**Hand-over after the customer visit: 32 inch LED LCD television**

A retailer wants an own-label television for bedrooms, kitchens and small hotels. It stands on furniture or hangs on a wall, and the user changes from one to the other with a screwdriver. Volume is 300,000 a year.

**Given parts and interfaces**
- Display cell, already contracted: glass 711 x 405 x 1.4 mm, picture 698 x 392 mm in its middle, 1.0 kg. Four driver tabs along the lower edge lead to a source board, 490 x 5 x 1 mm, centred 11.5 mm below the glass. A timing board comes with it. The glass may touch nothing hard.
- Wall mount: VESA 200 x 100, M4.
- Mains: IEC 60320 C6 inlet, earthed, 100 to 240 V.
- Two HDMI, one USB, aerial, headphones, five phono sockets. One HDMI, the USB and the headphones must be reachable with the set on the wall.

**Targets**
- On furniture: at most 570 mm high and 220 mm deep.
- Body without stand, wall mount and plugs: at most 75 mm deep.
- Frame beside and above the picture: at most 20 mm.
- Mass: at most 6.5 kg.
- A set-top box 300 mm wide and 45 mm high stands under the middle of the set. The set must still be workable by hand without the remote.
- Stays upright when tilted 10 degrees in any direction.
- The wall mount bears four times the set's weight.
- At most 60 W, silent cooling, rooms up to 40 °C.
- Vents under 5 mm in every direction, for the safety standard.
- No visible lamp spots; the picture's edge at least 60 % as bright as its middle.
- The remote works from 6 m.

**Our side**
We are a consumer electronics maker with a hand assembly line. The toolroom can't take on left and right versions of a part.

# The design

**What the note decides**

The set has two load cases. On furniture, about 58 N goes through the feet. On the wall, four times 5.9 kg is 232 N, or 58 N at each of four mounting points; I design for 60 N. Heat matters as much: plastic parts 732 mm wide are fixed to a metal chassis that grows far less.

**Lighting the picture evenly in a shallow body**

1. *Lamps behind the picture, not at its edge.* A 3 mm acrylic light guide weighs 711 x 405 x 3 mm x 1.19 g/cm³ = 1.0 kg, against 0.45 kg for a 1.5 mm diffuser plate. That takes the set to about 6.5 kg and leaves no margin. The depth it saves isn't asked for.

2. *Twenty-one LEDs under lenses.* Three strips of seven stand 98 x 122 mm apart, 20.5 mm behind the plate. Halfway between strips a bare LED would give cos⁴(71°), about 1 % of its peak, so every lamp would show. Bare LEDs would need several times the distance, and the 75 mm body has no room for it. An acrylic lens 18 mm across turns the light outward to 70 degrees and more. All 21 are in series and so carry one current; the price is that one open LED darkens the picture.

3. *A white tray and three sheets.* A folded PET reflector lines the cavity. Two films and the opal polystyrene plate even the light. Four polycarbonate pins stop 0.3 mm short of the plate and keep it from bowing back.

**One steel chassis for every load**

4. *A drawn pan of 0.8 mm zinc-coated steel.* It carries display, boards, feet and wall mount. The alternative, hanging the set by its plastic cover, would put the wall load on five M3 screws and on snaps that are meant to let go. A 1.0 mm pan adds 727 x 421 x 0.2 mm x 7.85 g/cm³ = 0.5 kg and uses up most of the mass margin.

5. *Threads in the pan itself.* Bosses and pads 5 mm high carry thirty M3 collars, drawn inward and 1.8 mm long. That is only 2.6 turns of M4, so the feet and the earth get press-in nuts.

6. *Steel up to the wall plate.* Four hat-shaped brackets carry M4 standoffs that end 0.5 mm proud of the cover. The wall plate therefore clamps on steel, and the cover is not squeezed.

**Holding glass without touching it**

7. *A polycarbonate guide frame.* It keeps 1 mm of room round the glass. Foam, squeezed from 1.5 to 1 mm, lies on both faces. EPDM blocks, two below and one at each side, carry and centre the glass. Twelve hooks snap the frame through the pan. Foam pads press the source board against ribs on the bezel.

**Plastic that outgrows steel**

8. *Radial slots for the bezel.* PC-ABS outgrows the steel by 58 x 10⁻⁶ x 366 mm x 20 K = 0.4 mm a side in a 40 °C room. The 14 screws pass slots that point to the middle of the screen and leave 0.8 mm each way.

9. *Deep snaps for the rear cover.* ABS outgrows the pan by 0.6 mm a side. Ten barbs reach 1.4 mm over the pan's edge, so 0.8 mm stays hooked. Over a whole barb the mould would need a window about 15 mm long, three times the limit for vents. Each barb is therefore split into three teeth 1.8 mm wide, and bars about 1.6 mm wide part the window into openings of 3.5 x 3.1 mm. Five screws do the rest; screws all round would mean ten more to drive by hand.

**Room under the set**

10. *Two feet near the ends.* A centre pedestal would stand where the set-top box goes. The feet are 590 mm apart.

11. *84 mm of lift.* The box takes 45, the control bulge 15.5 and a finger about 20: 80.5 mm. The tall feet cost height and stiffness.

12. *One foot for both sides.* It is symmetrical; the pockets in the cover are turned 6 degrees each way, so the toes point outward. A leg 21 x 16 mm in glass-filled PBT rakes back to the heel, and a 4.5 mm toe forks forward. Two M4 screws, 61 mm apart, hold each foot.

13. *Key, receiver and lamp in one bulge.* It is opal polycarbonate, so infrared and the standby light pass the wall and no window is needed.

**Boards, sockets and air**

14. *Mains left, signals right, seen from behind.* On the power board 8 mm must separate mains copper from low-voltage copper. A polycarbonate sheet lies between its leads and the pan. One HDMI, the USB and the headphones face sideways in a recess; the other sockets face back.

15. *Air by convection.* 297 round holes sit high on the back and 162 low, where the speakers also fire. Round holes 2.7 to 3.1 mm wide need no slide in the mould. On the sloped face they measure at most 4.8 mm.

**Making**

- Pan: blanked, drawn, restruck for the collars, trimmed, pierced, tapped. Needs sloped walls and 3 mm radii.
- Brackets, shield: progressive dies. Holes stay clear of the bends.
- Bezel, cover, control cover, guide frame, feet, side strip, pins, lenses, key: injection moulding. Needs draft, even walls and openings along the pull. Barred windows over the cover's snaps form the catches and let a 2 mm blade free them.
- Diffuser plate: routed, since opal polystyrene cracks on a die.
- Films, reflector, insulating sheet, foam, rubber: steel-rule dies.
- Boards: etched and soldered.
- Bought: cell and timing board, boxed 5 W speakers, grommets, sockets, inlet, transformer, nuts, standoffs, screws.

**Assembly**

1. Press the nuts into the pan; tape in strips and reflector; clip in the pins.
2. Lay films and plate in the guide frame; snap it to the pan.
3. Add blocks, pads, foam, cell and bezel; drive the bezel screws from behind.
4. Screw on brackets, timing board and shield.
5. Stick on the insulating sheet; fit boards, earth wire and speakers; plug the leads.
6. Snap and screw on the cover, then fit the control unit.
7. Screw the feet into their pockets.

**Check against the brief**

| Target | Verdict |
|---|---|
| 570 high, 220 deep | Met: 517 and 194 mm |
| Body 75 deep | Met: 64.5 mm over the standoffs |
| Frame 20 | Met: 17 mm from picture to edge |
| 6.5 kg | 5.9 kg expected; plugs and tape aren't drawn, so the first sets have to be weighed |
| Box below, hand control | Room met: about 69 mm under the bulge, 24 mm left for a finger. The one key needs a menu for channel and volume, which isn't in the model yet |
| 10 degree tilt | To be tested. Backward, atan(72/300) = 13 degrees; sideways, atan(295/300) = 45 degrees; forward, atan(109/300) = 20 degrees on stiff toes, but the toes bend |
| VESA 200 x 100, M4 | Met: four M4 standoffs at 200 x 100 mm |
| Stand to wall by screwdriver | Met: four foot screws and four for the wall plate, all M4 from behind |
| 300,000 a year | Not shown: mould cycles and line time have to be worked out |
| Four times the weight | Brackets hold: the load's 26.7 mm arm pulls a screw with 47 N, the set's overhang with at most 37 N; 84 N x 7.75 mm / 6 mm³ = 109 MPa, against about 140 MPa at yield; the pan round them is to be tested |
| C6 inlet, 100 to 240 V | Inlet met; running at 100 V to be tested |
| 60 W | 50 W expected, to be tested |
| Silent, 40 °C | No fan; temperatures to be tested |
| Vents under 5 | Met by size: round holes 4.8 mm; snap windows, corner to corner, √(3.5² + 3.1²) = 4.7 mm. The teeth's hold, and the openings against the standard, are to be tested |
| Sockets, three reachable on the wall | Met: the three face the side, in a recess whose floor lies 28 mm in front of the wall plate |
| Glass touches nothing hard | Met upright: foam and rubber only. Upside down in transport, only the foam's grip keeps the top edge off the frame: to be tested |
| No spots, edge 60 % | To be tested; about two thirds expected at the edge |
| Remote from 6 m | To be tested: the opal wall's infrared loss is unknown |
| No left and right versions | Met: one foot fits both sides |

Weak spots still open: the toes give, so the set leans about 1 degree; they need a deeper section, unless the retailer allows the lean. The mains and rear plugs face the wall, so the wall mount must stand off by a plug's length; the retailer must be asked which mounts he sells. The lens may sink at its dome, to be measured on first shots. The power supply's control loops need samples. The model still lacks the key's menu and control loops settled on samples.

design.py (build123d, millimetres) builds the pieces and their assembly, and ends with product, the parts list, where each made piece names the folder of its shop programs. Its other words: bodies: what moves as one, the first standing still; joins: how the copies of a body hold; joints: a tree, each at 0 in the pose drawn; stops: copies that meet at the end of a range; cables: drawn only; order: each copy with the way it comes from, and how far; show: about six seconds of the product at work; set: formed after fitting; yearly: how many are made in a year; spec: the ratings, loads, sizes and flows of such a product. Part 1 of 2:

FILE: design.py
"""LED LCD television, 32 inch, on two feet."""
from functools import cache
from math import atan2, cos, degrees, radians, sin, tan

from build123d import *

# The pieces of the body are drawn as seen from behind: X to the right and Y up from the middle of the screen, Z back from the bezel's crest.

# Body
WIDTH, HEIGHT, CORNER, LIFT = 732, 433, 6, 84
OPEN_W, OPEN_H = 700, 394
BORDER = (WIDTH - OPEN_W) / 2
TOP = OPEN_H / 2 + BORDER
BOTTOM = TOP - HEIGHT
MIDDLE = (TOP + BOTTOM) / 2
WALL, DRAFT, PLAY = 2.5, 1, 0.3
BEVEL, FACE_FALL, FACE_T, SEAM = 3, 2.5, 4, 7
LAP_T, LAP_H, SKIRT_T, SKIRT_Z = 1.1, 2, 1.15, 12.5

# Display module, front to back
CELL_W, CELL_H, CELL_T, CELL_ROOM = 711, 405, 1.4, 1
FOAM_W, FOAM_T, FOAM_GAP = 4.5, 1.5, 1
FOAM_LONG, FOAM_SHORT = CELL_W - 1, CELL_H - 2 * FOAM_W - 0.6  # the short strips butt against the long ones
TAB_X, TAB_W, SOURCE_Y, SOURCE_W, SOURCE_T = (-225, -75, 75, 225), 40, -CELL_H / 2 - 11.5, 5, 1
CLAMP_X, CLAMP_PAD, SETTING_BLOCK = (-185, -35, 35, 185), (16, 4, 2), (20, 3)
GUIDE_WALL, SHELF_T, FILM_T, PLATE_T = 1.5, 1.8, 0.25, 1.5
SHEET_W, SHEET_H, SHEET_R = CELL_W - 1, CELL_H - 1, 2
EAR_W, EAR_L, EAR_X, EAR_PLAY = 20, 3, 30, 1
CELL_Z = FACE_T + FOAM_GAP
SHELF_Z = CELL_Z + CELL_T + FOAM_GAP
LEDGE_Z, FLOOR_Z = 11.5, 32
GUIDE_W, GUIDE_H = (size + 2 * (CELL_ROOM + GUIDE_WALL) for size in (CELL_W, CELL_H))
HOOK_X, HOOK_Y, HOOK_W, HOOK_T, BARB, HOOK_SLOT = (-270, -120, 120, 270), (-110, 110), 8, 1.3, 0.6, (11, 2.1)
GATE_Y, GATE_LUG = (-175, 0, 175), 3
RIM_X, RIM_Y = WIDTH / 2 - 5.4, TOP - 5.4
RIM_PITCH, SIDE_Y, RIM_SLOT = 150, (-70, 70), (3.8, 2.6)
BEZEL_SCREWS = [(k * RIM_PITCH, s * RIM_Y) for k in range(-2, 3) for s in (-1, 1)] + [(s * RIM_X, y) for y in SIDE_Y for s in (-1, 1)]

# Backlight
STRIP_Y, STRIP_L, STRIP_W, STRIP_T = (-122, 0, 122), 610, 18, 1
LED_PITCH, LED_COUNT, STRIP_PLAY = 98, 7, 1
LENS_D, LENS_LIFT, LENS_RIM, LEG_D, LEG_R = 18, 0.8, 1.8, 2.5, 6.5
LENS_BELL = ((0, 5.1), (1, 5.1), (1.7, 1.5), (1.9, LENS_LIFT))
LENS_DOME = ((LENS_D / 2 - 0.05, LENS_RIM), (8.9, 6.3), (3.6, 6.3), (0, 6.2))
LED_X = [(k - (LED_COUNT - 1) / 2) * LED_PITCH for k in range(LED_COUNT)]
LEDS = [(x, y) for x in LED_X for y in STRIP_Y]
STRIP_PLUG_X, STRIP_WINDOW = -LED_PITCH / 2, (14, 11)
PINS, PIN_SLOT, PIN_FLANGE, PIN_H = [(x, y) for x in (-60, 60) for y in (-60, 60)], (6, 3), 12, FLOOR_Z - LEDGE_Z - FILM_T - PLAY
FOLD_R, FLAP, FLAP_INSET, FLAP_RELIEF, LENS_HOLE, PIN_HOLE = 2, 27, 1, 0.6, LENS_D + 3 * STRIP_PLAY, 8

# Rear pan
PAN_T, PAN_R, PAN_SLOPE, PAN_W, PAN_H = 0.8, 3, 45, WIDTH - 5.4, 2 * TOP - 5.4
FLOOR_W, FLOOR_H = (size - 2 * (FLOOR_Z - LEDGE_Z) for size in (OPEN_W, OPEN_H))
REFLECTOR_W, REFLECTOR_H = (size - 2 * FLAP_INSET - 2 * (FOLD_R + FILM_T) * tan(radians(PAN_SLOPE / 2)) for size in (FLOOR_W, FLOOR_H))
FLAP_FLARE = FOLD_R * sin(radians(PAN_SLOPE)) + FLAP * cos(radians(PAN_SLOPE))
BOSS_H, BOSS_D, BOSS_SLOPE, BOSS_Y = 5, 11, 60, 153
BOSS_Z = FLOOR_Z + BOSS_H + PAN_T
PILOT, CLEAR, SMALL_PILOT, SMALL_CLEAR = 2.3, 3.5, 1.7, 2.5
THREAD, TAP_DRILL, COLLAR_H = 3, 2.5, 1
NUT_D, NUT_HOLE = 4, 5.4  # press-in nuts, for the feet and the earth
EARTH, LUG_T, LUG_L, WASHER_T = (-278, -56), 0.8, 13, 0.5  # the earth has a screw of its own
VESA = [(x, y) for x in (-100, 100) for y in (-50, 50)]  # VESA MIS-E, 200 x 100, M4
BRACKET_T, BRACKET_W, BRACKET_SPAN, BRACKET_HOLE, BRACKET_L = 1.5, 16, 20, 17, 46
STANDOFF_D, STANDOFF_L, STANDOFF_PROUD = 7.1, 6, 0.5
BRACKET_SCREWS = [(x, y + s * BRACKET_HOLE) for x, y in VESA for s in (-1, 1)]

# Boards and speakers
BOARD_T, BOARD_EDGE = 1.6, 6
BOARD_Z = BOSS_Z + BOARD_T
POWER_AT, POWER_SIZE = (-195, 0), (130, 180)
MAIN_AT, MAIN_SIZE = (195, -27), (130, 126)
INSULATOR_SIZE, INSULATOR_T, INSULATOR_HOLE = (130, 190), 0.5, 28
TIMING_SIZE, TIMING_HOLE = (122, 40), 55
SHIELD_T, SHIELD_W, SHIELD_SPAN, SHIELD_H, SHIELD_HOLE, SHIELD_GRID = 0.5, 28, 96, 6, 4, (8, 10, 3, 9)
SPEAKER_X, SPEAKER_SIZE, SPEAKER_EAR, SPEAKER_DROP = 180, (108, 52, 20), 63, 16
GROMMET_H, SHOULDER_D, SHOULDER_L = 5, 4, 4.5
TERMINAL_X, TERMINAL_Y, TERMINAL_Z = (-4, 4), SPEAKER_SIZE[1] / 2 - SPEAKER_DROP + 3, 10
# Sockets and plugs, from the middle of their boards
INLET, TRANSFORMER, POWER_OUT, LAMP_OUT, EARTH_OUT = (-6, -76), (-8, 0), (58, 20), (-10, 83), (-50, -74)
INLET_SIZE, INLET_EAR, INLET_PINS = (24, 19), 20, [(-5, 2), (5, 2), (0, -2.5)]  # live, neutral, earth
POWER_IN, LVDS, KEYS_IN, SOUND_OUT = (-58, 27), (-58, 3), (-30, 57), (-58, -42)
SIDE_X, SOCKET_MID, SHELL_H, HDMI_L, USB_L, UPRIGHT_L, FORK_T = MAIN_SIZE[0] / 2, 3.6, 5.8, 12, 15, 13, 2
MOUTH_X = SIDE_X + PLAY + 2
USB_Y, HDMI_Y, PHONES_Y = 22, 2, -24
USB_LEGS, HDMI_LEGS = (10.25, 13.14), (10.55, 14.5)  # behind the mouth, and apart
REAR_HDMI, TUNER, SOCKET_SCREW, PHONO_PITCH = (-14, -28), (25, -28), (4, -30), 14
TUNER_SHIFT, TUNER_LEGS = 9, [(-9, -15), (9, -15)]
PHONOS = [(k * PHONO_PITCH, -48) for k in range(-2, 3)]

# Rear cover
SHOULDER_Z, SHOULDER_RUN, SHOULDER_SLOPE, DEPTH, EDGE_R = 47, 48, 70, 64, 4
CENTRE_W, CENTRE_TOP, CENTRE_BOTTOM, CENTRE_SLOPE = 526, 110, -197, 40
VENT_D, VENT_PITCH, VENT_ROWS, VENT_COUNT, SOUND_COUNT = 2.7, (5, 4.2), 3, 99, 27
SOCKET_Z, SIDE_Z, INLET_Z, CONTROL_Z = 51, 36.5, 57, 45
SOCKET_BAY, SOCKET_BAY_Y, SIDE_BAY, SIDE_EDGE, INLET_BAY, BAY_R, BAY_SLOPE = (92, 42), -37, (120, 80), SIDE_X + 11, (34, 28), 4, 10
SIDE_WINDOW, VENT_OUT, WELL_D, WELL_HOLE = (8, 70), 7, 9, 4
SNAP_X, SNAP_Y, SNAP_W, SNAP_BARB, SNAP_GAP = (-225, -75, 75, 225), (-170, 0, 170), 12, 1.4, 0.4  # the barbs stay hooked when the warm cover outgrows the pan
PAN_INSET, CATCH_Z = (WIDTH - PAN_W) / 2, LEDGE_Z - 0.1
TOOTH_W, TOOTH_PITCH = 1.8, 5.1  # three teeth to a barb, so that no opening over them measures 5 in any direction
RIB_GRID, RIB_AT, RIB_T, RIB_H = (80, 100, 6, 3), (0, -20), 1.3, 2.2
STANDOFF_Z = DEPTH + STANDOFF_PROUD - STANDOFF_L  # a wall plate is clamped on steel, clear of the cover
BRACKET_H = STANDOFF_Z + BRACKET_T - BOSS_Z
COVER_SCREWS = [(x, BOSS_Y) for x in (-295, 0, 295)] + [(x, -BOSS_Y) for x in (-86, 86)]

# Control unit: drawn upright, from the line where the cover's bottom meets the floor of its recess
BULGE_W, BULGE_H, BULGE_END, BULGE_WALL = 160, 15.5, 1.5, 2
BULGE_CURVE = (1, 0.93, 0.72, 0.3, 0)  # its depth, from the middle to each end
BULGE_FLAT, BULGE_RAKE, BULGE_R = 14, 50, 8  # in section: level from the back, then rising forward to the body
BACK_W, BACK_H = 80, 34
CONTROL_SCREWS = [(x, BOTTOM + 22) for x in (-30, 30)]
KEY_SIZE, KEY_T, KEY_HOLE, KEY_DROP, KEY_BOARD_Y = (44, 17), 1.2, 17, 5, -10
KEY_D, KEY_SEAT, KEY_Y, KEY_TRAVEL, SWITCH_H, STEM_D, STEM_L = 8, 1, -7, 0.25, 3.5, 3.5, 4.5
KEY_CAP, BRIM_D, BRIM_T = 2.2, 11, 1.2

# Feet: drawn on the floor under their seat, y toward the heel
FOOT_X, SPLAY, FOOT_W, TOE_W, FOOT_R, PAD_T = 295, 6, 21, 13, 2, 1.5
NECK_FRONT, RAKE, LEG_T, CROOK_Z, CROTCH_Z = -21, 39, 16, 50, 41.5
TOE_TIP, TOE_KINK, TOE_T = -130, -109, 4.5
LEG_RUN = LEG_T / cos(radians(RAKE))
STEM_T, STEM_TOP, FOOT_SCREWS, FOOT_WALL, TOE_WALL = 12, LIFT + 142, (LIFT + 67, LIFT + 128), 3.2, 2.5
FOOT_RIBS = [LIFT + z for z in (-62, -40, -18, 15, 35, 55, 79, 97, 115)]
PAD_SIZE, PAD_Y = 9, (-119, 55)

SET = Location(Plane((0, 0, LIFT - BOTTOM), x_dir=(-1, 0, 0), z_dir=(0, 1, 0)))
SEATS = [Location((s * FOOT_X, BOTTOM - LIFT, BOSS_Z), (0, -s * SPLAY, 0)) for s in (-1, 1)]  # on the pan's back, at floor height
UNIT = Location((0, CONTROL_Z, LIFT + (CONTROL_Z - SEAM) * tan(radians(DRAFT))), (DRAFT, 0, 0))
HOOKS = ([Location((x, s * GUIDE_H / 2, 0), (0, 0, 90 - 90 * s)) for s in (-1, 1) for x in HOOK_X]  # on the guide frame's outline, y outward
         + [Location((s * GUIDE_W / 2, y, 0), (0, 0, -90 * s)) for y in HOOK_Y for s in (-1, 1)])
SNAPS = [Pos(x, TOP) for x in SNAP_X] + [Location((s * WIDTH / 2, y, 0), (0, 0, -90 * s)) for y in SNAP_Y for s in (-1, 1)]  # on the body's outline, y outward


def corner_holes(size, at=(0, 0)):
    return [(at[0] + i * (size[0] / 2 - BOARD_EDGE), at[1] + j * (size[1] / 2 - BOARD_EDGE)) for i in (-1, 1) for j in (-1, 1)]


POWER_HOLES = corner_holes(POWER_SIZE) + [(INLET[0] + s * INLET_EAR, INLET[1]) for s in (-1, 1)]
MAIN_HOLES = [SOCKET_SCREW] + corner_holes(MAIN_SIZE)  # the first takes the push of the rear plugs
POWER_SCREWS, MAIN_SCREWS = ([(at[0] + x, at[1] + y) for x, y in holes] for at, holes in ((POWER_AT, POWER_HOLES), (MAIN_AT, MAIN_HOLES)))
TIMING_SCREWS = [(s * TIMING_HOLE, -BOSS_Y) for s in (-1, 1)]
SPEAKER_SCREWS = [(s * SPEAKER_X + e * SPEAKER_EAR, -BOSS_Y) for s in (-1, 1) for e in (-1, 1)]
BOSSES = POWER_SCREWS + MAIN_SCREWS + TIMING_SCREWS + SPEAKER_SCREWS + COVER_SCREWS
COLLARS = BOSSES + BRACKET_SCREWS
UP = (Align.CENTER, Align.CENTER, Align.MIN)


def block(w, h, r, z, base, draft=DRAFT, grow=0, at=(0, 0)):
    """A drafted block. Its flat end, w x h with corners of radius r, lies at z, and it spreads toward base; grow moves every face outward."""
    z += grow if z > base else -grow
    more = grow * tan(radians(90 - draft) / 2) + abs(z - base) * tan(radians(draft))
    with BuildPart() as part:
        with BuildSketch(Plane.XY.offset(base)), Locations(at):
            if w == h == 2 * r:
                Circle(r + more)
            elif r:
                RectangleRounded(w + 2 * more, h + 2 * more, r + more)
            else:
                Rectangle(w + 2 * more, h + 2 * more)
        extrude(amount=z - base, taper=draft)
    return part.part


def post(d, z, base, draft=DRAFT, grow=0):
    return block(d, d, d / 2, z, base, draft, grow)


def level(part, z):
    return part.edges().filter_by(lambda e: all(abs((e @ t).Z - z) < 1e-4 for t in (0, 0.3, 0.6, 1)))


def flat(w, h, r, t, holes=(), d=CLEAR):
    with BuildPart() as part:
        with BuildSketch():
            RectangleRounded(w, h, r)
            if holes:
                with Locations(*holes):
                    Circle(d / 2, mode=Mode.SUBTRACT)
        extrude(amount=t)
    return part.part


def turned(*outline):
    with BuildPart() as part:
        with BuildSketch(Plane.XZ):
            Polygon(*outline, align=None)
        revolve()
    return part.part


def outline(inset, z, base):
    """The body's outline, inset, at z, widening toward base."""
    return block(WIDTH - 2 * inset, HEIGHT - 2 * inset, CORNER - inset, z, base, at=(0, MIDDLE))


def make_bezel():
    with BuildPart() as part:
        add(outline((SEAM - FACE_FALL) * tan(radians(DRAFT)), FACE_FALL, SEAM))
        with BuildSketch() as crest:
            RectangleRounded(OPEN_W + 2 * BEVEL, OPEN_H + 2 * BEVEL, BEVEL + 1)
        loft([crest.face(), part.faces().sort_by(Axis.Z)[0]], ruled=True)
        add(outline(WALL - LAP_T, SEAM + LAP_H, SEAM))
        add(outline(WALL, FACE_T, SEAM + LAP_H), mode=Mode.SUBTRACT)
        add(block(OPEN_W, OPEN_H, 1, FACE_T - 0.6, -1, 41), mode=Mode.SUBTRACT)
        add(block(OPEN_W, OPEN_H, 1, FACE_T, 0, 0), mode=Mode.SUBTRACT)
        # Screw bosses, tied to the side wall where they stand close to it
        for x, y in BEZEL_SCREWS:
            with Locations((x, y)):
                add(post(4.4, LEDGE_Z, FACE_T))
                if y != -RIM_Y:
                    outward = (x / RIM_X, 0) if abs(x) == RIM_X else (0, 1)
                    add(block(3, 3, 0, SEAM + LAP_H, FACE_T, at=Vector(outward) * 1.9))
                add(post(SMALL_PILOT, FACE_T, LEDGE_Z, 0.5), mode=Mode.SUBTRACT)
        # Ribs that the source board lies on
        add([block(CLAMP_PAD[0], 1.5, 0, CELL_Z, FACE_T, at=(x, SOURCE_Y)) for x in CLAMP_X])
    return part.part


def make_cell():
    """Glass, with four driver tabs and the source board along its lower edge."""
    with BuildPart() as part:
        Box(CELL_W, CELL_H, CELL_T, align=UP)
        with Locations(*[(x, -CELL_H / 2 - 4.5, 0.4) for x in TAB_X]):
            Box(TAB_W, 10, 0.3, align=UP)
        with Locations((0, SOURCE_Y)):
            Box(2 * TAB_X[-1] + TAB_W, SOURCE_W, SOURCE_T, align=UP)
    return part.part


def make_foam(length):
    return flat(length, FOAM_W, 0.5, FOAM_T)


def make_setting_block():
    return flat(*SETTING_BLOCK, 0.5, CELL_ROOM)


def make_clamp_pad():
    """Drawn free; it presses the source board on the bezel's rib, squeezed by three tenths."""
    return flat(*CLAMP_PAD[:2], 0.5, CLAMP_PAD[2])


def make_guide_frame():
    """A wall round glass and sheets, and a shelf between them; notched for the sheets' ears and the driver tabs."""
    with BuildPart() as part:
        shelf_back = SHELF_Z + SHELF_T
        for z, root in ((FACE_T, SHELF_Z), (LEDGE_Z, shelf_back)):
            with BuildSketch(Plane.XY.offset(SHELF_Z)):
                RectangleRounded(GUIDE_W, GUIDE_H, 2)
            extrude(amount=z - SHELF_Z, taper=DRAFT)
            add(block(GUIDE_W - 2 * GUIDE_WALL, GUIDE_H - 2 * GUIDE_WALL, 0.5, root, z), mode=Mode.SUBTRACT)
        add(block(OPEN_W, OPEN_H, 1, shelf_back, SHELF_Z), mode=Mode.SUBTRACT)
        add([block(WIDTH, EAR_W + EAR_PLAY, 0, shelf_back, LEDGE_Z), block(EAR_W + EAR_PLAY, HEIGHT, 0, shelf_back, LEDGE_Z, at=(EAR_X, 0))], mode=Mode.SUBTRACT)
        with Locations(*[(x, -GUIDE_H / 2) for x in TAB_X]):
            add(block(TAB_W + 4, 8, 0, SHELF_Z - 1, FACE_T, 3), mode=Mode.SUBTRACT)
        # Fingers behind the source board
        reach = -GUIDE_H / 2 - SOURCE_Y + SOURCE_W / 2
        with Locations(*[(x, SOURCE_Y - SOURCE_W / 2, SHELF_Z) for x in CLAMP_X]):
            Box(CLAMP_PAD[0] + 2, reach + GUIDE_WALL / 2, SHELF_T, align=(Align.CENTER, Align.MIN, Align.MIN))
        # Lugs for the gates, as far out as the barbs
        out = BARB - GATE_LUG / 2
        with Locations(*[(s * (GUIDE_W / 2 + out), y) for s in (-1, 1) for y in GATE_Y], *[(x, GUIDE_H / 2 + out) for x in CLAMP_X]):
            add(block(GATE_LUG, GATE_LUG, 0, shelf_back, SHELF_Z))
        # Hooks that snap through the pan's ledge; the frame's slender sides bow to let them in
        catch = LEDGE_Z + PAN_T + 0.1
        with BuildPart(mode=Mode.PRIVATE) as hook:
            with BuildSketch(Plane.YZ):
                Polygon((-HOOK_T, SHELF_Z), (0, SHELF_Z), (0.1, catch), (BARB, catch), (BARB, catch + 0.4), (-0.2, catch + 2), (0.15 - HOOK_T, catch + 2), align=None)
            extrude(amount=HOOK_W / 2, both=True)
        with Locations(*HOOKS):
            add(hook.part)
    return part.part


def sheet(t):
    """An optical sheet. An ear near the middle of each edge, between the bezel's bosses, locates it and leaves it free to grow when warm."""
    with BuildPart() as part:
        with BuildSketch():
            RectangleRounded(SHEET_W, SHEET_H, SHEET_R)
            RectangleRounded(SHEET_W + 2 * EAR_L, EAR_W, 1)
            with Locations((EAR_X, 0)):
                RectangleRounded(EAR_W, SHEET_H + 2 * EAR_L, 1)
        extrude(amount=t)
    return part.part


def make_film():
    return sheet(FILM_T)  # prisms or coating come with the roll and are drawn flat


def make_diffuser():
    return sheet(PLATE_T)


def make_reflector():
    """A white tray, open toward +z: a floor and four flaps that meet in mitres, just clear of the pan's slopes."""
    with BuildPart() as part:
        Box(REFLECTOR_W, REFLECTOR_H, FILM_T, align=UP)
        for angle, reach, length in ((0, REFLECTOR_H, REFLECTOR_W), (90, REFLECTOR_W, REFLECTOR_H)):
            half = length / 2 - FLAP_RELIEF
            fold = Axis((0, reach / 2, FOLD_R + FILM_T), (1, 0, 0))
            with BuildPart(mode=Mode.PRIVATE) as flap:
                with BuildSketch():
                    Polygon((-half, reach / 2), (half, reach / 2), (half + FLAP_FLARE, reach / 2 + FLAP), (-half - FLAP_FLARE, reach / 2 + FLAP), align=None)
                extrude(amount=FILM_T)
            root = flap.faces().sort_by(Axis.Y)[0]
            with PolarLocations(0, 2, angle):
                add([Solid.revolve(root, PAN_SLOPE, fold), flap.part.rotate(fold, PAN_SLOPE)])
        with Locations(*LEDS):
            Hole(LENS_HOLE / 2)
        with Locations(*PINS):
            Hole(PIN_HOLE / 2)
    return part.part


def make_led_strip():
    return flat(STRIP_L, STRIP_W, 1, STRIP_T)


def make_lens():
    """A batwing lens on three legs: the tall bell over the LED and the flat dome both bend its light outward, to 70 degrees and more."""
    with BuildPart() as part:
        with BuildSketch(Plane.XZ):
            with BuildLine():
                Bezier(*LENS_BELL)
                Polyline(LENS_BELL[-1], (LENS_D / 2, LENS_LIFT), LENS_DOME[0])
                Bezier(*LENS_DOME)
                Line(LENS_DOME[-1], LENS_BELL[0])
            make_face()
        revolve()
        with PolarLocations(LEG_R, 3, 60):
            add(post(LEG_D, 0, LENS_LIFT))
    return part.part


def make_support_pin():
    """A spike that props the diffuser, on an anchor whose two arms spring out behind the pan."""
    grip, half = FILM_T + PAN_T + 0.2, PIN_SLOT[0] / 2
    with BuildPart() as part:
        add(turned((0, 0), (PIN_FLANGE / 2, 0), (PIN_FLANGE / 2, 1.2), (1.7, 1.6), (0.7, PIN_H), (0, PIN_H)))
        with BuildSketch(Plane.XZ):
            Polygon((0, 0), (half - 0.15, 0), (half - 0.15, -grip + 0.4), (0.6, -grip + 0.4), (0.6, -11.5),
                    (half - 0.7, -grip - 1), (half - 0.7, -grip), (half + 0.5, -grip), (half + 0.5, -grip - 1.2), (1.4, -13.5), (0, -13.5), align=None)
            mirror(about=Plane.YZ)
        extrude(amount=PIN_SLOT[1] / 2 - 0.15, both=True)
    return part.part

@cache
def pan_form(t):
    """All that lies in front of the pan's face: its inside for t = 0, its back for t = PAN_T."""
    with BuildPart() as part:
        add(block(FLOOR_W, FLOOR_H, 0, FLOOR_Z, LEDGE_Z - 2, PAN_SLOPE, t))
        fillet(part.edges().filter_by(lambda e: abs((e % 0).Z) > 0.1), 2 * PAN_R + t)
        fillet(level(part, FLOOR_Z + t), PAN_R + t)
        Box(WIDTH + 80, HEIGHT + 80, LEDGE_Z + t, align=UP)
        fillet(level(part, LEDGE_Z + t).filter_by(lambda e: abs(e.center().X) < WIDTH / 2 and abs(e.center().Y) < TOP), PAN_R - t)

        def pressed(w, h, r, height):
            shape = block(w, h, r, height, -4, BOSS_SLOPE, t)
            return shape.fillet(PAN_R + t, level(shape, height + t))

        # Screw bosses, larger ones for the earth and the feet, pads for the wall brackets and channels for the LED strips
        with Locations(*[(x, y, FLOOR_Z) for x, y in BOSSES]):
            add(pressed(BOSS_D, BOSS_D, BOSS_D / 2, BOSS_H))
        with Locations((*EARTH, FLOOR_Z), *[seat * Pos(0, y, -PAN_T - BOSS_H) for seat in SEATS for y in FOOT_SCREWS]):
            add(pressed(BOSS_D + 1, BOSS_D + 1, (BOSS_D + 1) / 2, BOSS_H))
        with Locations(*[(x, y, FLOOR_Z) for x, y in VESA]):
            add(pressed(BOSS_D + 2, BRACKET_L, BOSS_D / 2, BOSS_H))
        with Locations(*[(0, y, FLOOR_Z) for y in STRIP_Y]):
            add(pressed(STRIP_L + 2 * STRIP_PLAY, STRIP_W + 2 * STRIP_PLAY, 2, STRIP_T))
        feet = level(part, FLOOR_Z + t).filter_by(lambda e: abs(e.center().X) < FLOOR_W / 2 - 8 and abs(e.center().Y) < FLOOR_H / 2 - 3)
        fillet(feet, PAN_R - t)
        # Collars for the M3 threads, drawn inward
        with Locations(*[(x, y, BOSS_Z - COLLAR_H - PAN_T + t) for x, y in COLLARS]):
            Cylinder(TAP_DRILL / 2 + PAN_T - t, BOSS_H, align=UP, mode=Mode.SUBTRACT)
    return part.part


def ledge_slots():
    """Slots for the guide frame's hooks, and for the bezel's screws: these point to the middle of the screen, so that the bezel can grow when warm."""
    with BuildSketch(mode=Mode.PRIVATE) as slots:
        with Locations(*[hook * Pos(0, 0.15 - HOOK_SLOT[1] / 2) for hook in HOOKS]):
            RectangleRounded(*HOOK_SLOT, 0.5)
        with Locations(*[Location((x, y, 0), (0, 0, degrees(atan2(y, x)))) for x, y in BEZEL_SCREWS]):
            SlotOverall(*RIM_SLOT)
    return slots.sketch


def make_pan():
    with BuildPart() as part:
        add(pan_form(PAN_T))
        add(pan_form(0), mode=Mode.SUBTRACT)
        add(flat(PAN_W, PAN_H, 4, DEPTH), mode=Mode.INTERSECT)
        # Threads, and holes for nuts, hooks, bezel screws, lamp plugs and support pins
        with Locations(*COLLARS):
            Hole(THREAD / 2)
        with Locations(EARTH):
            Hole(NUT_HOLE / 2)
        extrude(ledge_slots(), DEPTH, mode=Mode.SUBTRACT)
        with Locations(*[seat * Pos(0, y) for seat in SEATS for y in FOOT_SCREWS]):
            Cylinder(NUT_HOLE / 2, 4, mode=Mode.SUBTRACT)
        with Locations(*[(STRIP_PLUG_X, y) for y in STRIP_Y]):
            add(flat(*STRIP_WINDOW, 1, DEPTH), mode=Mode.SUBTRACT)
        with Locations(*PINS):
            add(flat(*PIN_SLOT, 0.4, DEPTH), mode=Mode.SUBTRACT)
    return part.part


def hat(t, width, span, height, length):
    """A strip bent to a hat section along y, standing on z = 0, with bends of radius t."""
    with BuildPart() as part:
        with BuildSketch(Plane.YZ) as section:
            Polygon((0, height), (0, height - t), (span / 2 - t, height - t), (span / 2 - t, 0), (length / 2, 0), (length / 2, t), (span / 2, t), (span / 2, height), align=None)
            for corners, radius in ((((span / 2 - t, height - t), (span / 2, t)), t), (((span / 2, height), (span / 2 - t, 0)), 2 * t)):
                fillet([section.vertices().sort_by_distance(c)[0] for c in corners], radius)
            mirror(about=Plane.YZ)
        extrude(amount=width / 2, both=True)
    return part.part


def make_wall_bracket():
    with BuildPart() as part:
        add(hat(BRACKET_T, BRACKET_W, BRACKET_SPAN, BRACKET_H, BRACKET_L))
        Hole(STANDOFF_D / 2)
        with GridLocations(0, 2 * BRACKET_HOLE, 1, 2):
            Hole(CLEAR / 2)
    return part.part


def make_shield():
    with BuildPart() as part:
        add(hat(SHIELD_T, SHIELD_W, SHIELD_SPAN, SHIELD_H, TIMING_SIZE[0]))
        with GridLocations(*SHIELD_GRID):
            Hole(SHIELD_HOLE / 2)
        with GridLocations(0, 2 * TIMING_HOLE, 1, 2):
            Hole(CLEAR / 2)
    return part.part


def make_timing_board():
    with BuildPart() as part:
        add(flat(*TIMING_SIZE, 1, BOARD_T, [(-TIMING_HOLE, 0), (TIMING_HOLE, 0)]))
        with Locations((0, 0, BOARD_T)):
            Box(14, 14, 1.4, align=UP)
            with GridLocations(0, TIMING_SIZE[1] - 5, 1, 2):
                Box(36, 5, 2, align=UP)
    return part.part


def make_power_board():
    return flat(*POWER_SIZE, 2, BOARD_T, POWER_HOLES)


def make_insulator():
    """It lies between the mains board's leads and the pan, located by the board's bosses."""
    with BuildPart() as part:
        with BuildSketch() as blank:
            Rectangle(*INSULATOR_SIZE)
            with Locations(*POWER_HOLES):
                Circle(INSULATOR_HOLE / 2, mode=Mode.SUBTRACT)
            fillet(blank.faces().sort_by(SortBy.AREA)[-1].outer_wire().vertices(), 1)
        extrude(amount=INSULATOR_T)
    return part.part


def make_main_board():
    with BuildPart() as part:
        add(flat(*MAIN_SIZE, 2, BOARD_T, MAIN_HOLES))
        # Holes for the inner shell legs of the USB and HDMI type A sockets
        with BuildSketch():
            with Locations((MOUTH_X - USB_LEGS[0], USB_Y)), GridLocations(0, USB_LEGS[1], 1, 2):
                Circle(1.15)
            with Locations((MOUTH_X - HDMI_LEGS[0], HDMI_Y)), GridLocations(0, HDMI_LEGS[1], 1, 2):
                SlotOverall(2.7, 0.9)
        extrude(amount=BOARD_T, mode=Mode.SUBTRACT)
    return part.part


def make_control_board():
    return flat(*KEY_SIZE, 1, KEY_T, [(-KEY_HOLE, 0), (KEY_HOLE, 0)], SMALL_CLEAR)


@cache
def cover_form(t):
    """All that lies inside the rear cover's face: its outside for t = 0, its inside for t = WALL."""
    with BuildPart() as part:
        # Shoulders that fall to the top and sides, and run out at the bottom
        add(block(WIDTH - 2 * SHOULDER_RUN, 2 * (HEIGHT - SHOULDER_RUN), 0, SHOULDER_Z, 0, SHOULDER_SLOPE, -t, (0, BOTTOM)))
        fillet(part.edges().filter_by(lambda e: e.center().Z > 1), 40 - t)
        add(outline(t + (DEPTH - SEAM) * tan(radians(DRAFT)), DEPTH, SEAM), mode=Mode.INTERSECT)
        fillet(part.faces().filter_by(lambda f: abs(f.normal_at().Z) < 0.1).edges().filter_by(lambda e: min((e @ 0).Z, (e @ 1).Z) > 15), EDGE_R - t)
        centre = block(CENTRE_W, CENTRE_TOP - CENTRE_BOTTOM, 12, DEPTH, SHOULDER_Z - t, CENTRE_SLOPE, -t, (0, (CENTRE_TOP + CENTRE_BOTTOM) / 2))
        add(centre.fillet(6 - t, level(centre, DEPTH - t)))
        fillet(level(part, SHOULDER_Z - t).filter_by(lambda e: abs(e.center().X) < CENTRE_W / 2 + 20 and CENTRE_BOTTOM - 16 < e.center().Y < CENTRE_TOP + 20), 4 + t)
        # Recesses for the rear sockets, side sockets, mains plug, control unit, feet and screws
        sky = DEPTH + 1
        add([block(*SOCKET_BAY, BAY_R, SOCKET_Z, sky, BAY_SLOPE, t, (MAIN_AT[0], MAIN_AT[1] + SOCKET_BAY_Y)),
             block(*SIDE_BAY, BAY_R, SIDE_Z, sky, BAY_SLOPE, t, (MAIN_AT[0] + SIDE_EDGE + SIDE_BAY[0] / 2, MAIN_AT[1])),
             block(*INLET_BAY, BAY_R, INLET_Z, sky, BAY_SLOPE, t, Vector(POWER_AT) + INLET),
             block(BACK_W + 1, 2 * BACK_H + 1, BAY_R, CONTROL_Z, sky, BAY_SLOPE / 2, t, (0, BOTTOM))], mode=Mode.SUBTRACT)
        with Locations(*[seat * Pos(0, 0, WALL) for seat in SEATS]):
            add(block(FOOT_W + 2 * PLAY, 2 * (STEM_TOP + 1), 3, 0, 30, SPLAY + 4, t), mode=Mode.SUBTRACT)
        with Locations(*COVER_SCREWS):
            add(post(WELL_D, BOSS_Z + WALL, sky, 2, t), mode=Mode.SUBTRACT)
    return part.part


def rebate():
    """The rim is thinned to a skirt, which laps the bezel and stands 1.4 clear of the pan's edge; behind that it tapers to the full wall."""
    with BuildPart() as part:
        for z, inset in ((SEAM, SKIRT_T), (SKIRT_Z, SKIRT_T + 0.1), (SKIRT_Z + 6, WALL + 0.4)):
            with BuildSketch(Plane.XY.offset(z)), Locations((0, MIDDLE)):
                RectangleRounded(WIDTH - 2 * inset, HEIGHT - 2 * inset, CORNER - inset)
        loft(ruled=True)
    return part.part


def snap_window():
    """The opening in the back over each tooth of a snap: the mould forms the catch through it, and a blade frees it. Bars of the cover's wall stay between the openings."""
    with BuildPart() as part:
        for z, inset, size in ((CATCH_Z, 0, (TOOTH_W + 0.4, 2)), (SHOULDER_Z, -0.4, (TOOTH_W + 2.8, 3.6))):
            with BuildSketch(Plane.XY.offset(z)), Locations((0, SNAP_GAP - PAN_INSET - inset)):
                Rectangle(*size, align=(Align.CENTER, Align.MAX))
        loft()
    return part.part


def snap():
    """A barb of three teeth inside the cover's side wall; the wall bows out to let it over the pan's edge."""
    nose, tip = SEAM + LAP_H + PLAY, -PAN_INSET - SNAP_BARB
    with BuildPart() as part:
        with BuildSketch(Plane.YZ):
            Polygon((-1, nose), (-1, SKIRT_Z + 7), (tip, SKIRT_Z + 7), (tip, CATCH_Z - 0.4), (0.2 - PAN_INSET, nose), align=None)
        extrude(amount=SNAP_W, both=True)
        add(block(SNAP_W, SNAP_W, 0, nose - 1, SKIRT_Z + 8), mode=Mode.INTERSECT)
        # Gaps between the teeth, under the window's bars; the barb's root stays whole
        add([block(TOOTH_PITCH - TOOTH_W - 0.4, 4, 0, SKIRT_Z + 8, nose - 1, at=(s * TOOTH_PITCH / 2, SNAP_GAP - PAN_INSET - 2)) for s in (-1, 1)], mode=Mode.SUBTRACT)
    return part.part


def make_rear_cover():
    with BuildPart() as part:
        add(cover_form(0))
        # Ribs across the flat back, and snaps along the top and sides
        pitch_x, pitch_y, columns, rows = RIB_GRID
        with BuildPart(mode=Mode.PRIVATE) as ribs, Locations(RIB_AT):
            with GridLocations(pitch_x, 0, columns, 1):
                add(block(RIB_T, (rows - 0.7) * pitch_y, 0, DEPTH - WALL - RIB_H, DEPTH))
            with GridLocations(0, pitch_y, 1, rows):
                add(block(columns * pitch_x, RIB_T, 0, DEPTH - WALL - RIB_H, DEPTH))
        add([cover_form(WALL) - ribs.part, rebate()], mode=Mode.SUBTRACT)
        with Locations(*SNAPS):
            add(snap())
        with Locations(*[place * Pos(k * TOOTH_PITCH, 0) for place in SNAPS for k in (-1, 0, 1)]):
            add(snap_window(), mode=Mode.SUBTRACT)
        with Locations(*CONTROL_SCREWS):
            add(post(6, CONTROL_Z - 8, CONTROL_Z - WALL))
            add(post(PILOT, CONTROL_Z - 8, CONTROL_Z, 0.5), mode=Mode.SUBTRACT)
        with Locations(*VESA):
            add(post(STANDOFF_D + 4, BOSS_Z + BRACKET_H, DEPTH - WALL))
        # Air leaves by the upper slope; air and sound pass the lower one. No hole measures 5 in any direction, and nothing can drop straight through
        vent = post(VENT_D, SHOULDER_Z - 4, DEPTH, 0.6)
        with Locations((0, CENTRE_TOP + VENT_OUT)), GridLocations(*VENT_PITCH, VENT_COUNT, VENT_ROWS):
            add(vent, mode=Mode.SUBTRACT)
        with Locations((-SPEAKER_X, CENTRE_BOTTOM - VENT_OUT), (SPEAKER_X, CENTRE_BOTTOM - VENT_OUT)), GridLocations(*VENT_PITCH, SOUND_COUNT, VENT_ROWS):
            add(vent, mode=Mode.SUBTRACT)
        # Openings for screws, sockets, the mains inlet and the control lead
        with Locations(*COVER_SCREWS):
            Hole(WELL_HOLE / 2)
        with Locations(*VESA):
            Hole(STANDOFF_D / 2 + 0.45)
        with Locations(*[(seat * Pos(0, y, WALL / 2)).position for seat in SEATS for y in FOOT_SCREWS]):
            Hole(2.7)
        with Locations(MAIN_AT):
            with Locations(*PHONOS):
                Hole(5.5)
            with Locations(TUNER):
                Hole(6.5)
            add([block(16.5, 7, 1, SOCKET_Z - 4, SOCKET_Z + 1, at=REAR_HDMI), block(*SIDE_WINDOW, 0, SIDE_Z - 4, DEPTH, at=(SIDE_EDGE - SIDE_WINDOW[0] / 2, 0))], mode=Mode.SUBTRACT)
        add([block(INLET_SIZE[0] + 1, INLET_SIZE[1] + 1, 2, INLET_Z - 4, INLET_Z + 1, at=Vector(POWER_AT) + INLET), block(24, 36, 2, CONTROL_Z - 14, CONTROL_Z + 1, at=(0, BOTTOM))], mode=Mode.SUBTRACT)
    return part.part


def leg(z, behind=0):
    """The point at height z on the front of the raked leg, or so far behind it."""
    return Vector(NECK_FRONT + (LIFT - z) * tan(radians(RAKE)) + behind, z)


def foot_plan(inset):
    """The foot from above: one width along the leg, narrowing to the toe's tip."""
    toe, neck, root = TOE_W / 2 - inset, FOOT_W / 2 - inset, NECK_FRONT + 15
    return [(-toe, TOE_TIP), (toe, TOE_TIP), (neck, root), (neck, 90), (-neck, 90), (-neck, root)]


def foot_room():
    """The channel in the back of stem and leg, between its ribs."""
    ledge, floor, front = LIFT - FOOT_WALL, PAD_T + FOOT_WALL, FOOT_WALL / cos(radians(RAKE))
    with BuildPart() as part:
        with BuildSketch(Plane.YZ):
            Polygon((90, STEM_TOP - 1.5), (FOOT_WALL, STEM_TOP - FOOT_WALL), (FOOT_WALL, ledge), leg(ledge - 0.5, front), leg(floor, front), (90, floor - 0.8), align=None)
        extrude(amount=FOOT_W, both=True)
        with Locations(Rot(-90, 0, 0)):
            add(block(FOOT_W - 2 * FOOT_WALL - 0.8, 3 * STEM_TOP, 0, NECK_FRONT, 90, 0.6), mode=Mode.INTERSECT)
            for z in FOOT_RIBS:
                add(block(40, 1.8, 0, max(STEM_T, leg(z, LEG_RUN).X) - 3, NECK_FRONT, 0.6, at=(0, -z)), mode=Mode.SUBTRACT)
    return part.part


def toe_room():
    """The hollow under the toe, on both sides of its rib; it runs up into the crook."""
    crook, crotch = leg(CROOK_Z), leg(CROTCH_Z - 3)
    with BuildPart() as part:
        with BuildSketch(Plane.YZ):
            Polygon((TOE_KINK + 1, -10), (crotch.X + 1, -10), crotch, leg(CROOK_Z + 3), crook - Vector(3, 1.5), crook - Vector(6.5, 5.2), (TOE_KINK + 2, PAD_T + TOE_T - TOE_WALL + 0.5), align=None)
        extrude(amount=FOOT_W, both=True)
        with BuildSketch(Plane.XY.offset(-10)):
            Polygon(*foot_plan(TOE_WALL - 0.2), align=None)
        extrude(amount=LIFT, taper=0.6, mode=Mode.INTERSECT)
        with BuildSketch(Plane.YZ):
            Polygon((TOE_KINK, PAD_T + 0.4), leg(CROTCH_Z + 0.4), (40, CROTCH_Z), (40, LIFT), (TOE_KINK, LIFT), align=None)
        over_sole = extrude(amount=FOOT_W, both=True, mode=Mode.PRIVATE)
        add(block(1.2, 300, 0, 0, LIFT, 0.6) & over_sole, mode=Mode.SUBTRACT)
    return part.part


def make_foot():
    """One even bar, raked from under the body to the heel, with a thin toe that forks from it halfway down. The stem sits in the cover's pocket."""
    ledge, toe_top = LIFT - 0.2, PAD_T + TOE_T
    knee = LIFT - (STEM_T - NECK_FRONT - LEG_RUN) / tan(radians(RAKE))
    corners = [((0, STEM_TOP), 0), ((0, ledge), 0), (leg(ledge), 0), (leg(CROOK_Z), 8), ((TOE_KINK, toe_top), 30), ((TOE_TIP - 2, toe_top), 0), ((TOE_TIP - 2, PAD_T), 0),
               ((TOE_KINK, PAD_T), 10), (leg(CROTCH_Z), 14), (leg(PAD_T), 6), (leg(PAD_T, LEG_RUN), 2.5), ((STEM_T, knee), 40), ((STEM_T, STEM_TOP), 10)]
    with BuildPart() as part:
        with BuildSketch(Plane.YZ) as side:
            Polygon(*[at for at, radius in corners], align=None)
            for at, radius in corners:
                if radius:
                    fillet(side.vertices().sort_by_distance(at)[0], radius)
        extrude(amount=FOOT_W, both=True, taper=0.6)
        with BuildSketch() as plan:
            Polygon(*foot_plan(0), align=None)
            fillet(plan.vertices().group_by(Axis.Y)[1], 300)
            fillet(plan.vertices().group_by(Axis.Y)[0], TOE_W / 2 - 1)
        extrude(amount=STEM_TOP + 1, mode=Mode.INTERSECT)
        fillet(part.faces().filter_by(lambda f: abs(f.normal_at().Z) < 1e-6 and (abs(f.normal_at().X) > 0.5 or f.center().Y < TOE_KINK)).edges().filter_by(lambda e: abs((e % 0.5).Z) < 0.9999999), FOOT_R)
        add([foot_room(), toe_room()], mode=Mode.SUBTRACT)
        with Locations(*[Location((0, 0, z), (90, 0, 0)) for z in FOOT_SCREWS]):
            Cylinder(2.25, 10, mode=Mode.SUBTRACT)
    return part.part


def make_pad():
    return flat(PAD_SIZE, PAD_SIZE, 2, PAD_T)


def make_side_strip():
    """It frames the side sockets; its two forks lie under the main board's screws. Drawn from the middle of the board's face."""
    with BuildPart() as part:
        with BuildSketch(Plane.YZ.offset(SIDE_X + PLAY)):
            with Locations((0, 8.5)):
                RectangleRounded(MAIN_SIZE[1], 19, 1)
            RectangleRounded(84, 6, 1)
            with Locations((USB_Y, SOCKET_MID), (HDMI_Y, SOCKET_MID)):
                RectangleRounded(15.8, 6.6, 0.5, mode=Mode.SUBTRACT)
            with Locations((PHONES_Y, SOCKET_MID)):
                Circle(3.2, mode=Mode.SUBTRACT)
        extrude(amount=2)
        with Locations(*[Location((x, y, FORK_T / 2), (0, 90, 0)) for x, y in corner_holes(MAIN_SIZE)[2:]]):
            add(block(FORK_T - 0.1, 9, 0, -3.5, BOARD_EDGE + PLAY, 0.55))
            add(block(2 * FORK_T, CLEAR, 0, CLEAR / 2, -4), mode=Mode.SUBTRACT)
    return part.part


def bulge(t):
    """The bulge's outside for t = 0, its room for t = BULGE_WALL: one section, lowered along the curve."""
    rise, fall = BULGE_H + 2, BULGE_H + 1
    chin = Vector(t * tan(radians(90 - BULGE_RAKE) / 2) - BULGE_FLAT, t)
    with BuildPart() as part:
        for k in range(-4, 5):
            drop = BULGE_END + (BULGE_H - BULGE_END) * BULGE_CURVE[abs(k)]
            with BuildSketch(Plane.YZ.offset(k * (BULGE_W + 2) / 8).shift_origin((k * (BULGE_W + 2) / 8, 0, -drop))) as section:
                Polygon(chin, (5, t), (5, t + rise), chin + Vector(-rise * tan(radians(BULGE_RAKE)), rise), align=None)
                fillet(section.vertices().sort_by_distance(chin)[0], BULGE_R - t)
        loft()
        spread = 2 * (t + fall * tan(radians(DRAFT)))
        add(block(BULGE_W - spread - 6 * t, 2 * CONTROL_Z - spread, 5 - t, -fall, 0, at=(0, BULGE_WALL - CONTROL_Z)), mode=Mode.INTERSECT)
    return part.part


PLATE = Plane.XZ.rotated((-DRAFT, 0, 0))

CONTROL_HOLES = [(x, y - BOTTOM - (CONTROL_Z - SEAM) * tan(radians(DRAFT))) for x, y in CONTROL_SCREWS]

def make_control_cover():
    """One smooth piece of opal polycarbonate: the remote's infrared and the standby lamp shine through its wall."""
    with BuildPart() as part:
        add(bulge(0))
        add(bulge(BULGE_WALL), mode=Mode.SUBTRACT)
        # Back plate, board bosses and key hole
        with BuildSketch(PLATE) as plate:
            Polygon((-BACK_W / 2, -1), (BACK_W / 2, -1), (BACK_W / 2 - 1, BACK_H - 1), (1 - BACK_W / 2, BACK_H - 1), align=None)
            fillet(plate.vertices().group_by(Axis.Y)[-1], 4)
            with Locations(*CONTROL_HOLES):
                Circle(CLEAR / 2, mode=Mode.SUBTRACT)
        extrude(amount=-BULGE_WALL * cos(radians(DRAFT)))
        with Locations((-KEY_HOLE, KEY_BOARD_Y), (KEY_HOLE, KEY_BOARD_Y)):
            add(post(4.6, -KEY_DROP, -BULGE_H + 1.7))
            add(post(SMALL_PILOT, -KEY_DROP - 5.8, -KEY_DROP, 0.5), mode=Mode.SUBTRACT)
        with Locations((0, KEY_Y)):
            Hole(KEY_D / 2 + PLAY)
    return part.part


def make_key():
    """It is dropped into the bulge, where its brim keeps it, and the switch's stem enters it. It ends just short of the bulge's face, which takes the weight if the set is stood on it."""
    with BuildPart() as part:
        add(post(KEY_D - 0.2, KEY_CAP, -KEY_SEAT))
        fillet(level(part, KEY_CAP), 0.8)
        add(post(BRIM_D, BRIM_T - KEY_SEAT, -KEY_SEAT))
        Cylinder(STEM_D / 2 + 0.1, KEY_SEAT, align=(Align.CENTER, Align.CENTER, Align.MAX), mode=Mode.SUBTRACT)
    return part.part


# Bought parts
def make_switch():
    with BuildPart() as part:
        Box(6, 6, SWITCH_H, align=UP)
        with Locations((0, 0, SWITCH_H - 1.5 - KEY_TRAVEL)):
            Cylinder(STEM_D / 2 + 0.05, 3, align=UP, mode=Mode.SUBTRACT)
    return part.part


def make_plunger():
    return turned((0, -1.5), (STEM_D / 2, -1.5), (STEM_D / 2, STEM_L), (0, STEM_L))


def make_inlet():
    """IEC 60320 C6: live and neutral pins of 2.36, 10 apart; the earth pin of 3.2 lies 4.5 off their line and meets first. Its ears are screwed through the board to the pan."""
    *poles, earth = [(x, y, 2.5) for x, y in INLET_PINS]
    with BuildPart() as part:
        add(flat(*INLET_SIZE, 2, INLET_Z - BOARD_Z))
        add(flat(2 * INLET_EAR + 10, 10, 4, FORK_T, [(-INLET_EAR, 0), (INLET_EAR, 0)]))
        with Locations(*poles, earth):
            Cylinder(4.4, 20, align=UP, mode=Mode.SUBTRACT)
        with Locations(*poles):
            Cylinder(1.18, 10, align=UP)
        with Locations(earth):
            Cylinder(1.6, 13, align=UP)
    return part.part


def make_transformer():
    """A ferrite core round a taped winding, on a bobbin with two rows of pins."""
    with BuildPart() as part:
        Box(32, 33, 3, align=UP)
        with Locations((0, 0, 3)):
            Box(31, 22, 11, align=UP)
        with Locations(Location((0, 0, 9.5), (90, 0, 0))):
            add(flat(22, 16, 6, 14).moved(Pos(0, 0, -7)))
    return part.part


def socket_shell(width, length, lying=True):
    """Its mouth is at z = 0; one that lies on the board stands on a low foot."""
    with BuildPart() as part:
        with Locations((0, 0, -length)):
            Box(width, SHELL_H, length, align=UP)
            if lying:
                Box(width - 1, SOCKET_MID, length - 3, align=(Align.CENTER, Align.MAX, Align.MIN))
    return part.part


def make_hdmi_socket(length, lying=True):
    """HDMI type A, for a plug of 13.9 x 4.45."""
    with BuildPart() as part:
        add(socket_shell(15, length, lying))
        with BuildSketch():
            Polygon((-7, 2.28), (-7, -0.9), (-5.3, -2.28), (5.3, -2.28), (7, -0.9), (7, 2.28), align=None)
            with Locations((0, 0.3)):
                Rectangle(11, 1.3, mode=Mode.SUBTRACT)
        extrude(amount=-8, mode=Mode.SUBTRACT)
    return part.part


def make_usb_socket():
    """USB type A, for a plug of 12 x 4.5."""
    with BuildPart() as part:
        add(socket_shell(14.5, USB_L))
        with BuildSketch():
            Rectangle(12.5, 5.1)
            with Locations((0, 1)):
                Rectangle(11.1, 1.8, mode=Mode.SUBTRACT)
        extrude(amount=-9, mode=Mode.SUBTRACT)
    return part.part


def make_phones_socket():
    """For a 3.5 mm jack plug; the mouth is at z = 0."""
    with BuildPart() as part:
        with Locations((0, 0, -16)):
            Box(7, 2 * SOCKET_MID, 13.5, align=UP)
            Cylinder(2.8, 16, align=UP)
        Hole(1.8, 14.5)
    return part.part


def make_phono_socket():
    """Phono barrel of 8.3, for a pin of 3.2."""
    return turned((0, 0), (5, 0), (5, 11), (4.15, 11), (4.15, 19), (1.65, 19), (1.65, 5), (0, 5))


def make_tuner():
    """A screened can on two legs, with an IEC 61169-2 aerial socket, for a plug of 9.5."""
    with BuildPart() as part:
        with Locations((0, TUNER_SHIFT, 0.6)):
            Box(22, 34, 7.4, align=UP)
        with Locations(*[(x, y + TUNER_SHIFT) for x, y in TUNER_LEGS]):
            Box(2, 2, 1, align=UP)
        add(turned((0, 8), (5.5, 8), (5.5, 22), (4.75, 22), (4.75, 13), (2, 13), (2, 20), (1.2, 20), (1.2, 13), (0, 13)))
    return part.part


def make_speaker():
    """A closed box with two ears, two terminals on top and an oval driver that faces down."""
    with BuildPart() as part:
        with Locations((0, -SPEAKER_DROP, 0.7)):
            add(flat(*SPEAKER_SIZE[:2], 3, SPEAKER_SIZE[2]))
        with BuildSketch(Plane.XY.offset(1.5)):
            SlotCenterToCenter(2 * SPEAKER_EAR, 12)
            with GridLocations(2 * SPEAKER_EAR, 0, 2, 1):
                Circle(3, mode=Mode.SUBTRACT)
        extrude(amount=GROMMET_H - 3)
        with BuildSketch(Plane.XZ.offset(SPEAKER_DROP + SPEAKER_SIZE[1] / 2)), Locations((0, 0.7 + SPEAKER_SIZE[2] / 2)):
            SlotOverall(90, 16)
        extrude(amount=-4, taper=45, mode=Mode.SUBTRACT)
        with Locations(*[(x, TERMINAL_Y - 1.5, TERMINAL_Z) for x in TERMINAL_X]):
            Box(2.8, 5, 0.8)
    return part.part


def make_grommet():
    """Drawn free; the shoulder screw squeezes its two flanges by a sixth."""
    return turned((SHOULDER_D / 2, 0), (4.5, 0), (4.5, 1.5), (3, 1.5), (3, GROMMET_H - 1.5), (4.5, GROMMET_H - 1.5), (4.5, GROMMET_H), (SHOULDER_D / 2, GROMMET_H))


def make_nut(d, hole):
    """Its serrated shank is pressed into the pan from the inside, so that the screw draws it tighter. The body is d high."""
    return turned((d / 2, -d), (d / 2 + 2, -d), (d / 2 + 2, 0), (hole / 2 + 0.05, 0), (hole / 2 + 0.05, PAN_T), (d / 2, PAN_T))


def make_standoff():
    """Self-clinching: its hexagon head sinks flush into the bracket, and the sheet flows into a groove. Head and groove are not drawn"""
    return turned((2, 0), (STANDOFF_D / 2, 0), (STANDOFF_D / 2, STANDOFF_L), (2, STANDOFF_L))


def make_lug():
    """A ring terminal; the earth wire is crimped into its barrel."""
    with BuildPart() as part:
        with BuildSketch():
            Circle(4)
            Rectangle(3.4, LUG_L, align=(Align.CENTER, Align.MAX))
            Circle(2.15, mode=Mode.SUBTRACT)
        extrude(amount=LUG_T)
        with BuildSketch(Plane.XZ.offset(LUG_L)), Locations((0, 1.6)):
            Circle(1.5)
            Circle(0.8, mode=Mode.SUBTRACT)
        extrude(amount=-5)
    return part.part


def make_washer():
    """Its teeth are drawn flat"""
    return turned((2.15, 0), (4, 0), (4, WASHER_T), (2.15, WASHER_T))


def make_screw(d, length, head, high, point):
    """A cross-recessed pan head."""
    with BuildPart() as part:
        add(turned((0, -length), (d / 2 - point / 2, -length), (d / 2, point - length), (d / 2, 0), (head / 2, 0), (head / 2, 0.55 * high), (head / 3, high), (0, high)))
        with Locations((0, 0, high)), PolarLocations(0, 2, 0, 180):
            Box(0.55 * head, 0.14 * head, 1.2 * high, mode=Mode.SUBTRACT)
    return part.part


def make_shoulder_screw():
    """The shoulder seats on the pan's boss, so that the screw is tight on steel and the grommet stays soft."""
    with BuildPart() as part:
        add(make_screw(3, SHOULDER_L + 4, 9, 2, 0.4))
        with Locations((0, 0, -SHOULDER_L)):
            Cylinder(SHOULDER_D / 2, SHOULDER_L, align=UP)
    return part.part


def at(places, z, turn=(0, 0, 0)):
    """Places on the set, at depth z."""
    return [SET * Location((x, y, z), turn) for x, y in places]


if __name__ == "__main__":
    FLIP, SIDEWAYS = (180, 0, 0), Rot(90, 90, 0)
    long_foam, short_foam, film, strip, lens, pin = make_foam(FOAM_LONG), make_foam(FOAM_SHORT), make_film(), make_led_strip(), make_lens(), make_support_pin()
    bracket, speaker, grommet, foot, pad, phono = make_wall_bracket(), make_speaker(), make_grommet(), make_foot(), make_pad(), make_phono_socket()
    nut, standoff, shoulder_screw = make_nut(NUT_D, NUT_HOLE), make_standoff(), make_shoulder_screw()
    small_screw, tapping_screw = make_screw(2.2, 6.5, 4.2, 1.8, 1.7), make_screw(2.9, 9.5, 5.5, 2.4, 2.3)
    setting_block, clamp_pad = make_setting_block(), make_clamp_pad()
    short_screw, long_screw = (make_screw(3, length, 5.6, 2.4, 0.4) for length in (6, 8))
    earth_screw, foot_screw = (make_screw(4, length, 8, 3.1, 0.5) for length in (6, 10))
    earth = SET * Pos(*EARTH, BOSS_Z)
    foam_x, foam_y, foam_z = (FOAM_LONG - FOAM_W) / 2, (CELL_H - 1 - FOAM_W) / 2, (SHELF_Z - FOAM_T, FACE_T)
    power, main = at([POWER_AT, MAIN_AT], BOARD_Z)
    side = [main * Pos(MOUTH_X, y, SOCKET_MID) * SIDEWAYS for y in (USB_Y, HDMI_Y, PHONES_Y)]
    stands = [SET * seat * Location((0, 0, WALL), (-90, 0, 180)) for seat in SEATS]
    switch = UNIT * Location((0, KEY_Y, -KEY_DROP), FLIP)
    assembly = Compound(children=[
        SET * make_pan(),  # Rear pan-1
        *[SET * seat * Pos(0, y, -PAN_T) * nut for seat in SEATS for y in FOOT_SCREWS],  # Foot nut
        earth * Pos(0, 0, -PAN_T) * nut,  # Earth nut-1
        *[place * strip for place in at([(0, y) for y in STRIP_Y], FLOOR_Z + STRIP_T, FLIP)],  # LED strip
        *[place * lens for place in at(LEDS, FLOOR_Z, FLIP)],  # Lens
        SET * Location((0, 0, FLOOR_Z), FLIP) * make_reflector(),  # Reflector-1
        *[place * pin for place in at(PINS, FLOOR_Z - FILM_T, FLIP)],  # Support pin
        SET * Pos(0, 0, LEDGE_Z - PLATE_T) * make_diffuser(),  # Diffuser plate-1
        SET * Pos(0, 0, LEDGE_Z - PLATE_T - FILM_T) * film,  # Prism film-1
        SET * Pos(0, 0, LEDGE_Z - PLATE_T - 2 * FILM_T) * film,  # Diffuser film-1
        SET * make_guide_frame(),  # Guide frame-1
        *[place * long_foam for z in foam_z for place in at([(0, -foam_y), (0, foam_y)], z)],  # Long foam strip
        *[place * short_foam for z in foam_z for place in at([(-foam_x, 0), (foam_x, 0)], z, (0, 0, 90))],  # Short foam strip
        *[SET * HOOKS[k] * Location((0, -GUIDE_WALL, CELL_Z + CELL_T / 2), (90, 0, 0)) * setting_block for k in (0, 3, 8, 9)],  # Setting block
        *[place * clamp_pad for place in at([(x, SOURCE_Y) for x in CLAMP_X], SHELF_Z - CLAMP_PAD[2])],  # Clamp pad
        SET * Pos(0, 0, CELL_Z) * make_cell(),  # LCD cell-1
        SET * make_bezel(),  # Bezel-1
        *[place * small_screw for place in at(BEZEL_SCREWS, LEDGE_Z + PAN_T)],  # Bezel screw
